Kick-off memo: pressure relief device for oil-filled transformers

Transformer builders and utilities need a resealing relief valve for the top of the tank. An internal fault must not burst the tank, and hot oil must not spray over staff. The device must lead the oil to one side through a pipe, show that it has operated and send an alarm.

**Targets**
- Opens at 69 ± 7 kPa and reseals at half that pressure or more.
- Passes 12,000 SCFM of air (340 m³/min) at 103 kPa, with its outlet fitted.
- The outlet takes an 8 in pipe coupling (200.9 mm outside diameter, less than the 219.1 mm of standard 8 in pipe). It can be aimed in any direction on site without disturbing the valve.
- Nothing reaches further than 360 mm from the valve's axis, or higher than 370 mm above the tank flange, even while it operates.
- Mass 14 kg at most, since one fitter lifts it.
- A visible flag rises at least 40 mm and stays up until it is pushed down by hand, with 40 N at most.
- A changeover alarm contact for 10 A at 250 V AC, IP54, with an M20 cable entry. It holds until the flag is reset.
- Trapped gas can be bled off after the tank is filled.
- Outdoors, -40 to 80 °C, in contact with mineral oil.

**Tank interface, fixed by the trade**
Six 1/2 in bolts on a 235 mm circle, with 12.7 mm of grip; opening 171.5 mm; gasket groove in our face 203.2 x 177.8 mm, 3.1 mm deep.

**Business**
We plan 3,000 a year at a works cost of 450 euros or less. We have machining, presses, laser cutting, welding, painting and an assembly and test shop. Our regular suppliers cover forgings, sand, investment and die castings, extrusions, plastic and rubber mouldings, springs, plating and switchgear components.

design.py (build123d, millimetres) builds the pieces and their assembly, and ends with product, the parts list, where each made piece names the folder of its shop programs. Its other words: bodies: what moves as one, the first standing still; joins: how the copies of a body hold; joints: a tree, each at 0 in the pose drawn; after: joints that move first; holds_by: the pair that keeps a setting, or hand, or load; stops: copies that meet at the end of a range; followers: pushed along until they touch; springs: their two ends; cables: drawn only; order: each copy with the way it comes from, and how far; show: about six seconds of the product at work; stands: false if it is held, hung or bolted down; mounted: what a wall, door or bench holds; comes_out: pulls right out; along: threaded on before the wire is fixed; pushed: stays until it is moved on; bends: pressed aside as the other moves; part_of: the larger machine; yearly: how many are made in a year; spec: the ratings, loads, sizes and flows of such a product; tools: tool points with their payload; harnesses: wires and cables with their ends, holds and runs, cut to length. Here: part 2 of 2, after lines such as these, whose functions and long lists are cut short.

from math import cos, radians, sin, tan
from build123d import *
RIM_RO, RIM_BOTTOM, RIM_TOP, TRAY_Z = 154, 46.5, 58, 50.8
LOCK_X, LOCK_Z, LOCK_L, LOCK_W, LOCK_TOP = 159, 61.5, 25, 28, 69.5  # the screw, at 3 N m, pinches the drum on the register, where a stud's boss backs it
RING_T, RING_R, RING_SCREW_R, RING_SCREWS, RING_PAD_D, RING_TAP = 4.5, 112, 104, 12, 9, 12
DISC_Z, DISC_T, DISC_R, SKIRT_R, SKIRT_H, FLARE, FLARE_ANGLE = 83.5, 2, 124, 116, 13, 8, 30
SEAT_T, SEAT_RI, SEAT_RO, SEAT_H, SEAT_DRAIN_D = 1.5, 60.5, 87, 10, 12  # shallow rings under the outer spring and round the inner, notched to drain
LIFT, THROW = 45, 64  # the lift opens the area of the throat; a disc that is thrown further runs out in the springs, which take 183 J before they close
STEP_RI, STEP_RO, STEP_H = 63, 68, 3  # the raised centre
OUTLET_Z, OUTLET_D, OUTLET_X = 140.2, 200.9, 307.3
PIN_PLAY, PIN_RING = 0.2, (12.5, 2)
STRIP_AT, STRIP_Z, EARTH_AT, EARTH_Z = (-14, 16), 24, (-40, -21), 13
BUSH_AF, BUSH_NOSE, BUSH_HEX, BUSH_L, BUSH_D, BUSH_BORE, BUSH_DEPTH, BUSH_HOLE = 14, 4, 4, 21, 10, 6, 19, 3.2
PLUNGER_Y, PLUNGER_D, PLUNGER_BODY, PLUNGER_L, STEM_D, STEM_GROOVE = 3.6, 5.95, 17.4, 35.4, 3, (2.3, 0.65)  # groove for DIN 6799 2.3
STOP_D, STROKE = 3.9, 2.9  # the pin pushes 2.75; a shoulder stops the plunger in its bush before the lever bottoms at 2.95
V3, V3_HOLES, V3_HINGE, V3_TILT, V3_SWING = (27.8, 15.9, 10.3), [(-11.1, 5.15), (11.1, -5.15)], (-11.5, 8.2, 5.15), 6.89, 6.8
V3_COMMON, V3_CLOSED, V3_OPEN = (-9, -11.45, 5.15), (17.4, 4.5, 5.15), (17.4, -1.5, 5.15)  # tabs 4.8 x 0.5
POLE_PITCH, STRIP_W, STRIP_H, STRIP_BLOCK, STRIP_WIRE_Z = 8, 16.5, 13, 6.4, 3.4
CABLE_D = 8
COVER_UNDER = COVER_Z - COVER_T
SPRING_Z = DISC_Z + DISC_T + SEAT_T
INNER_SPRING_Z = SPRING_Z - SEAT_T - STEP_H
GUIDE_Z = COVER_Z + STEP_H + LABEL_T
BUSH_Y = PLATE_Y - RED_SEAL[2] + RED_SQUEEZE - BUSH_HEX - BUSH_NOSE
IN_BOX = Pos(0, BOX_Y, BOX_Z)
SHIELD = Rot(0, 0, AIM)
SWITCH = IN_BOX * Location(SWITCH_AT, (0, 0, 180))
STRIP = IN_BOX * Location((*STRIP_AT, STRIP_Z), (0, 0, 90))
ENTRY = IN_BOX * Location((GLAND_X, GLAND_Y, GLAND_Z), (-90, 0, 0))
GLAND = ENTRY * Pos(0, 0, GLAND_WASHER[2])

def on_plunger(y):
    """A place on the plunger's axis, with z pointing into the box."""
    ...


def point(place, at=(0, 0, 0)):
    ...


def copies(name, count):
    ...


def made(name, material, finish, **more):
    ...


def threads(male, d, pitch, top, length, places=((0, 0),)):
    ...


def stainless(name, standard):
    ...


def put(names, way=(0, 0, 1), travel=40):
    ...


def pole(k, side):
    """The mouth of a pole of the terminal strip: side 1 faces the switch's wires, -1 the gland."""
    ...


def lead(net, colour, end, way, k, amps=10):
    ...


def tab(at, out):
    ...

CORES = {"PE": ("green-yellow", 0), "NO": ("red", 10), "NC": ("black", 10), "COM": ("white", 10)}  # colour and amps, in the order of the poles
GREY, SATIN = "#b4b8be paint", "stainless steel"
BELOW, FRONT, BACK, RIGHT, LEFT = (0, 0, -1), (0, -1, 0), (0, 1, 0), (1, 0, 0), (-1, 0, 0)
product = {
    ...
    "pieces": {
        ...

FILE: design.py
        **made("Plunger bush", "brass C360", "nickel-plated"),
        **made("Bush seal", "silicone", "#a8482c rubber"),
        **made("Plunger", "stainless steel 303", SATIN),
        **made("Return spring", "stainless steel 304", SATIN),
        **stainless("Ring screw", "ISO10642 M5x16"),
        **stainless("Bleed screw", "ISO4017 M6x10"),
        **stainless("Lock screw", "ISO4017 M6x25"),
        **stainless("Lock nut", "ISO4035 M6"),
        **stainless("Cover washer", "spring lock washer M8, DIN 127 B, 8.1 x 14.8 x 2"),
        **stainless("Guide screw", "ISO7045 M3x6"),
        **stainless("Pin retainer", "DIN6799 10"),
        **stainless("Box screw", "ISO7045 M4x10"),
        **stainless("Rear box screw", "ISO7045 M4x12"),
        **stainless("Box washer", "ISO7089 M4"),
        **stainless("Lid screw", "ISO7045 M3x16"),
        **stainless("Lid washer", "serrated lock washer M3, DIN 6798 A, 3.2 x 6 x 0.4"),
        **stainless("Plate screw", "ISO7045 M3x6"),
        **stainless("Bush nut", "ISO4035 M10x1"),
        **stainless("Plunger clip", "DIN6799 2.3"),
        **stainless("Switch screw", "ISO7045 M3x20"),
        **stainless("Strip screw", "ISO7045 M2.5x12"),
        **stainless("Earth washer", "spring lock washer M4, DIN 127 B, 4.1 x 7.6 x 0.9"),
        **stainless("Earth screw", "ISO7045 M4x8"),
        "Cover screw": {"bought": "shear-off screw M8 x 20, A2, round head", "material": "stainless steel 304", "finish": SATIN, "grams": 13,
                        "threads": threads(True, 8, 1.25, 0, 20)},
        **{name: {"bought": f"ORING {size}", "material": "rubber NBR"} for name, size in (
            ("Friction ring", "12.5x2"), ("Plate seal", "24x2"), ("Plunger seal", "4x1"), ("Foot seal", "7x1.5"))},
        "Bleed seal ring": {"bought": "bonded seal M6, 6.7 x 11 x 1, nitrile, 400 bar", "material": "zinc steel", "finish": "zinc steel", "grams": 0.32},
        "Bleed seal lip": {"bought": "bonded seal M6, 6.7 x 11 x 1, nitrile, 400 bar", "material": "rubber NBR", "finish": "black", "grams": 0.02},
        "Alarm switch": {"bought": "lever microswitch V3, lever 26 mm, 10 A 250 V", "material": "pbt", "finish": "black plastic", "grams": 6.1},
        "Switch lever": {"bought": "lever microswitch V3, lever 26 mm, 10 A 250 V", "material": "stainless steel 304", "finish": SATIN, "grams": 0.6},
        "Switch spacer": {"bought": "round spacer M3 x 3, bore 3.2, outside 6, nylon", "material": "pa6", "finish": "white plastic", "grams": 0.07},
        "Terminal strip": {"bought": "terminal strip, 4 poles, 2.5 mm2, 450 V, 24 A", "material": "pa6", "finish": "white plastic", "grams": 8.8},
        "Cable gland": {"bought": "nickel-plated cable gland M20 x 1.5, IP68, closed on 8 mm", "material": "brass", "finish": "nickel-plated", "grams": 46,
                        "threads": threads(True, 20, 1.5, 0, 7)},
        "Gland washer": {"bought": "entry thread sealing washer M20, 20.2 x 26 x 1.5, nylon", "material": "pa6", "finish": "black plastic", "grams": 0.4},
        "Gland seal": {"bought": "nickel-plated cable gland M20 x 1.5, IP68, closed on 8 mm", "material": "rubber", "finish": "black", "grams": 1.5},
    },
    "bodies": {
        "frame": ["Base-1"],
        "disc": ["Valve disc-1", "Disc plate-1", "Spring seat-1"],
        "pin": ["Indicator pin-1", "Pin buffer-1", "Pin retainer-1"],
        "plunger": ["Plunger-1", "Plunger seal-1", "Plunger clip-1"],
        "lever": ["Switch lever-1"],
        "shield": ["Drum-1", "Duct half-1", "Duct half-2", "Spigot-1"],
        "lock screw": ["Lock screw-1"],
        "lock nut": ["Lock nut-1"],
    },
    "joins": [
        ["Disc plate-1", "Valve disc-1", "weld"],  # all round, gas-tight
        ["Duct half-1", "Duct half-2", "weld"],  # TIG, ground flush
        *[[half, other, "weld"] for half in copies("Duct half", 2) for other in ("Drum-1", "Spigot-1")],
        ["Shield seal-1", "Base-1", "glue"], ["Shield seal-2", "Cover-1", "glue"],
        ["Pin buffer-1", "Indicator pin-1", "press"],
    ],
    "joints": [
        {"name": "lift", "type": "slide", "on": "frame", "moves": "disc", "at": [0, 0, DISC_Z], "axis": [0, 0, 1], "range": [0, THROW], "holds_by": "load",
         "after": {"indicator": THROW}},
        {"name": "indicator", "type": "slide", "on": "frame", "moves": "pin", "at": [0, 0, GUIDE_Z], "axis": [0, 0, 1], "range": [-PIN_PLAY, THROW],
         "holds_by": ["Friction ring-1", "Indicator pin-1"]},
        {"name": "plunger", "type": "slide", "on": "frame", "moves": "plunger", "at": point(on_plunger(BUSH_Y)), "axis": [0, 1, 0], "range": [0, STROKE]},
        {"name": "contact", "type": "hinge", "on": "frame", "moves": "lever", "at": point(SWITCH, V3_HINGE), "axis": [0, 0, -1], "range": [0, V3_SWING]},
        {"name": "lock", "type": "screw", "on": "frame", "moves": "lock screw", "at": [LOCK_X, 0, LOCK_Z], "axis": [1, 0, 0], "pitch": 1, "range": [0, 360 * LOCK_L],
         "after": {"jam": 180}, "comes_out": True},
        {"name": "jam", "type": "screw", "on": "lock screw", "moves": "lock nut", "at": [LOCK_X, 0, LOCK_Z], "axis": [1, 0, 0], "pitch": 1, "range": [0, 720]},
        {"name": "aim", "type": "hinge", "on": "frame", "moves": "shield", "at": [0, 0, TRAY_Z], "axis": [0, 0, 1], "after": {"lock": 360}, "holds_by": ["Lock screw-1", "Drum-1"]},
    ],
    "stops": [
        {"joint": "lift", "at": 0, "between": ["Valve disc-1", "Valve gasket-1"]},
        {"joint": "indicator", "at": -PIN_PLAY, "between": ["Indicator pin-1", "Valve disc-1"]},
        {"joint": "indicator", "at": LIFT, "between": ["Pin buffer-1", "Pin guide-1"]},
        {"joint": "plunger", "at": 0, "between": ["Plunger clip-1", "Plunger bush-1"]},
        {"joint": "plunger", "at": STROKE, "between": ["Plunger-1", "Plunger bush-1"]},
        {"joint": "lock", "at": 0, "between": ["Lock screw-1", "Drum-1"]},
        {"joint": "jam", "at": 0, "between": ["Lock nut-1", "Base-1"]},
    ],
    "followers": [
        {"joint": "indicator", "between": ["Indicator pin-1", "Valve disc-1"], "pushed": True},
        {"joint": "plunger", "between": ["Plunger-1", "Indicator pin-1"], "toward": -1},
        {"joint": "contact", "between": ["Switch lever-1", "Plunger-1"], "toward": -1},
    ],
    "bends": [["Pin buffer-1", "Pin guide-1"]],
    "springs": [
        {"copy": "Outer spring-1", "from": ["disc", [0, 0, SPRING_Z]], "to": ["frame", [0, 0, COVER_UNDER - SEAT_T]]},
        {"copy": "Inner spring-1", "from": ["disc", [0, 0, INNER_SPRING_Z]], "to": ["frame", [0, 0, COVER_UNDER + STEP_H]]},
        {"copy": "Return spring-1", "from": ["plunger", point(on_plunger(PLUNGER_Y + PLUNGER_BODY))], "to": ["frame", point(on_plunger(BUSH_Y + BUSH_DEPTH))]},
    ],
    "harnesses": [
        lead("PE", "green-yellow", {"on": "Earth screw-1", "by": "ring M4", "at": point(IN_BOX, (*EARTH_AT, EARTH_Z)), "out": BACK, "row": [0, 0, 1]}, [30], 0, 0),
        lead("NO", "red", tab(V3_OPEN, LEFT), [42], 1),
        lead("NC", "black", tab(V3_CLOSED, LEFT), [55], 2),
        lead("COM", "white", tab(V3_COMMON, BACK), [90, point(STRIP, (POLE_PITCH, 0, STRIP_H + 6))], 3),
        {"name": "Alarm cable", "after": "Box screw-1",  # it goes on to the transformer's control cabinet, which holds the 10 A fuse
         "ends": {"out": {"by": "open", "at": point(GLAND, (0, 0, 36)), "out": FRONT}, "strip": {"by": "strip", "at": point(GLAND, (0, 0, -9)), "along": FRONT},
                  **{net: pole(k, -1) for k, net in enumerate(CORES)}},
         "holds": {"gland": {"by": "Gland seal-1", "at": point(GLAND, (0, 0, 12)), "along": FRONT}},
         "runs": [["out", 24, "gland", 21, "strip"], *[["strip", length, net] for net, length in zip(CORES, (50, 44, 40, 38))]],
         "cables": [{"kind": "4x1.5 cable", "d": CABLE_D, "from": "out", "to": "strip", "cores": [[net, str(k + 1), str(k + 1), *CORES[net]] for k, net in enumerate(CORES)]}],
         "wires": [[net, f"strip.{k + 1}", f"{net}.1", f"1.5 mm2 {CORES[net][0]}", CORES[net][1]] for k, net in enumerate(CORES)]},
    ],
    "order": [  # studs, bush nut and the screws of cover, ring, guide, plate, box, switch and strip take thread lock; bead, lips, the shield's track and the plunger seal take silicone grease
        {"put": ["Base-1"]},
        put(["Bleed seal ring-1", "Bleed seal lip-1"], RIGHT, 70), put("Bleed screw-1", RIGHT, 70),
        put("Shield seal-1"), put("Valve gasket-1"), put("Clamp ring-1"), put(copies("Ring screw", RING_SCREWS)), put(copies("Stud", 6)),
        {"group": "disc", "steps": [{"put": ["Valve disc-1"]}, put("Disc plate-1", BELOW)]},
        *[put(name, travel=180) for name in ("@disc", "Spring seat-1", "Inner spring-1", "Outer spring-1", "Spring seat-2")],  # the springs are paired by load to 3%, and their wire ends set opposite
        {"group": "shield", "steps": [{"put": ["Duct half-2"]}, put("Duct half-1"), put("Spigot-1", point(SHIELD, RIGHT)), put("Drum-1", point(SHIELD, LEFT), 160)]},
        put("@shield", travel=200),
        {"group": "cover", "steps": [{"put": ["Cover-1"]}, put("Shield seal-2", BELOW)]},
        # A guarded press takes the cover down against the springs, on two guide pins in the studs, and holds it until its screws are tight.
        # After the test their hexagons are twisted off. The valve is then sealed for life: it is opened only under that press, as its rating plate warns.
        put("@cover", travel=80), put(copies("Cover washer", 6)), put(copies("Cover screw", 6)),
        {"group": "indicator", "steps": [{"put": ["Pin guide-1"]}, put("Friction ring-1", BELOW), put("Indicator pin-1", BELOW, 70), put("Pin buffer-1", BELOW, 90), put("Pin retainer-1", LEFT)]},
        put("Rating plate-1"), put("@indicator", travel=150), put(copies("Guide screw", 3)),
        {"group": "sealed plunger", "steps": [{"put": ["Plunger-1"]}, put("Plunger seal-1", BACK)]},
        {"group": "actuator", "steps": [{"put": ["Plunger bush-1"]}, put("Bush seal-1", BACK), put("Actuator plate-1", BACK), put("Bush nut-1", BACK),
                                        put("Return spring-1", FRONT), put("@sealed plunger", FRONT), put("Plunger clip-1", LEFT)]},
        {"group": "box", "steps": [{"put": ["Switch box-1"]}, put("Plate seal-1", FRONT), put("@actuator", FRONT), put(copies("Plate screw", 4), FRONT),
                                   put("Gland washer-1", BACK), put(["Cable gland-1", "Gland seal-1"], BACK),
                                   put(copies("Switch spacer", 2)), put(["Alarm switch-1", "Switch lever-1"]), put(copies("Switch screw", 2)),
                                   put("Terminal strip-1"), put(copies("Strip screw", 2)), put("Earth washer-1"), put("Earth screw-1"), put(copies("Foot seal", 3), BELOW)]},
        {"put": ["@box"], "path": [[0, 4, 0], [0, 0, 60]]}, put(copies("Box washer", 3), travel=60),
        put([*copies("Box screw", 2), "Rear box screw-1"], travel=60),  # tightened with the actuator plate held against the guide's foot
        {"group": "lid", "steps": [{"put": ["Box lid-1"]}, put("Lid gasket-1", BELOW)]},
        put("@lid"), put(copies("Lid washer", 4)), put(copies("Lid screw", 4)),
        {"group": "shield lock", "steps": [{"put": ["Lock screw-1"]}, put("Lock nut-1", LEFT)]},
        put("@shield lock", RIGHT), put("Tank gasket-1", BELOW),
    ],
    "show": [
        {"move": {"lift": LIFT}, "seconds": 5.2, "steady": True},
        {"move": {"lift": 0}, "seconds": 0.5},
        {"move": {"indicator": 0}, "seconds": 0.6},
        {"move": {"jam": 180}, "seconds": 0.2},
        {"move": {"lock": 360}, "seconds": 0.2},
        {"move": {"aim": 60}, "seconds": 0.7},
        {"move": {"aim": 0}, "seconds": 0.7},
        {"move": {"lock": 0}, "seconds": 0.2},
        {"move": {"jam": 0}, "seconds": 0.2},
    ],
    "spec": {
        "mates": [["Base-1", "PCD 235"], ["Spigot-1", "8 in pipe coupling, 200.9 outside"], ["Switch box-1", "gland hole M20", point(ENTRY), BACK]],
        "swap": {"pull": [0, 0, 1], "grip": "Cover-1", "release": "six flange bolts", "live": False, "tools": True},
        "volts": 250, "amps": 10, "hz": 60, "ka": 1, "watts_lost": 2, "ip": 54, "use": "outdoor", "celsius": [-40, 80],
        "flows": [{"of": "mineral oil", "bar": 1.03, "in": [0, 0, 5], "out": point(SHIELD, (OUTLET_X - 5, 0, OUTLET_Z)), "open": {"lift": LIFT}, "shut": {"lift": 0}}],  # full flow is rated at 15 psi
        "loads": [{"in": "Base-1", "bar": 1.03}],
    },
}
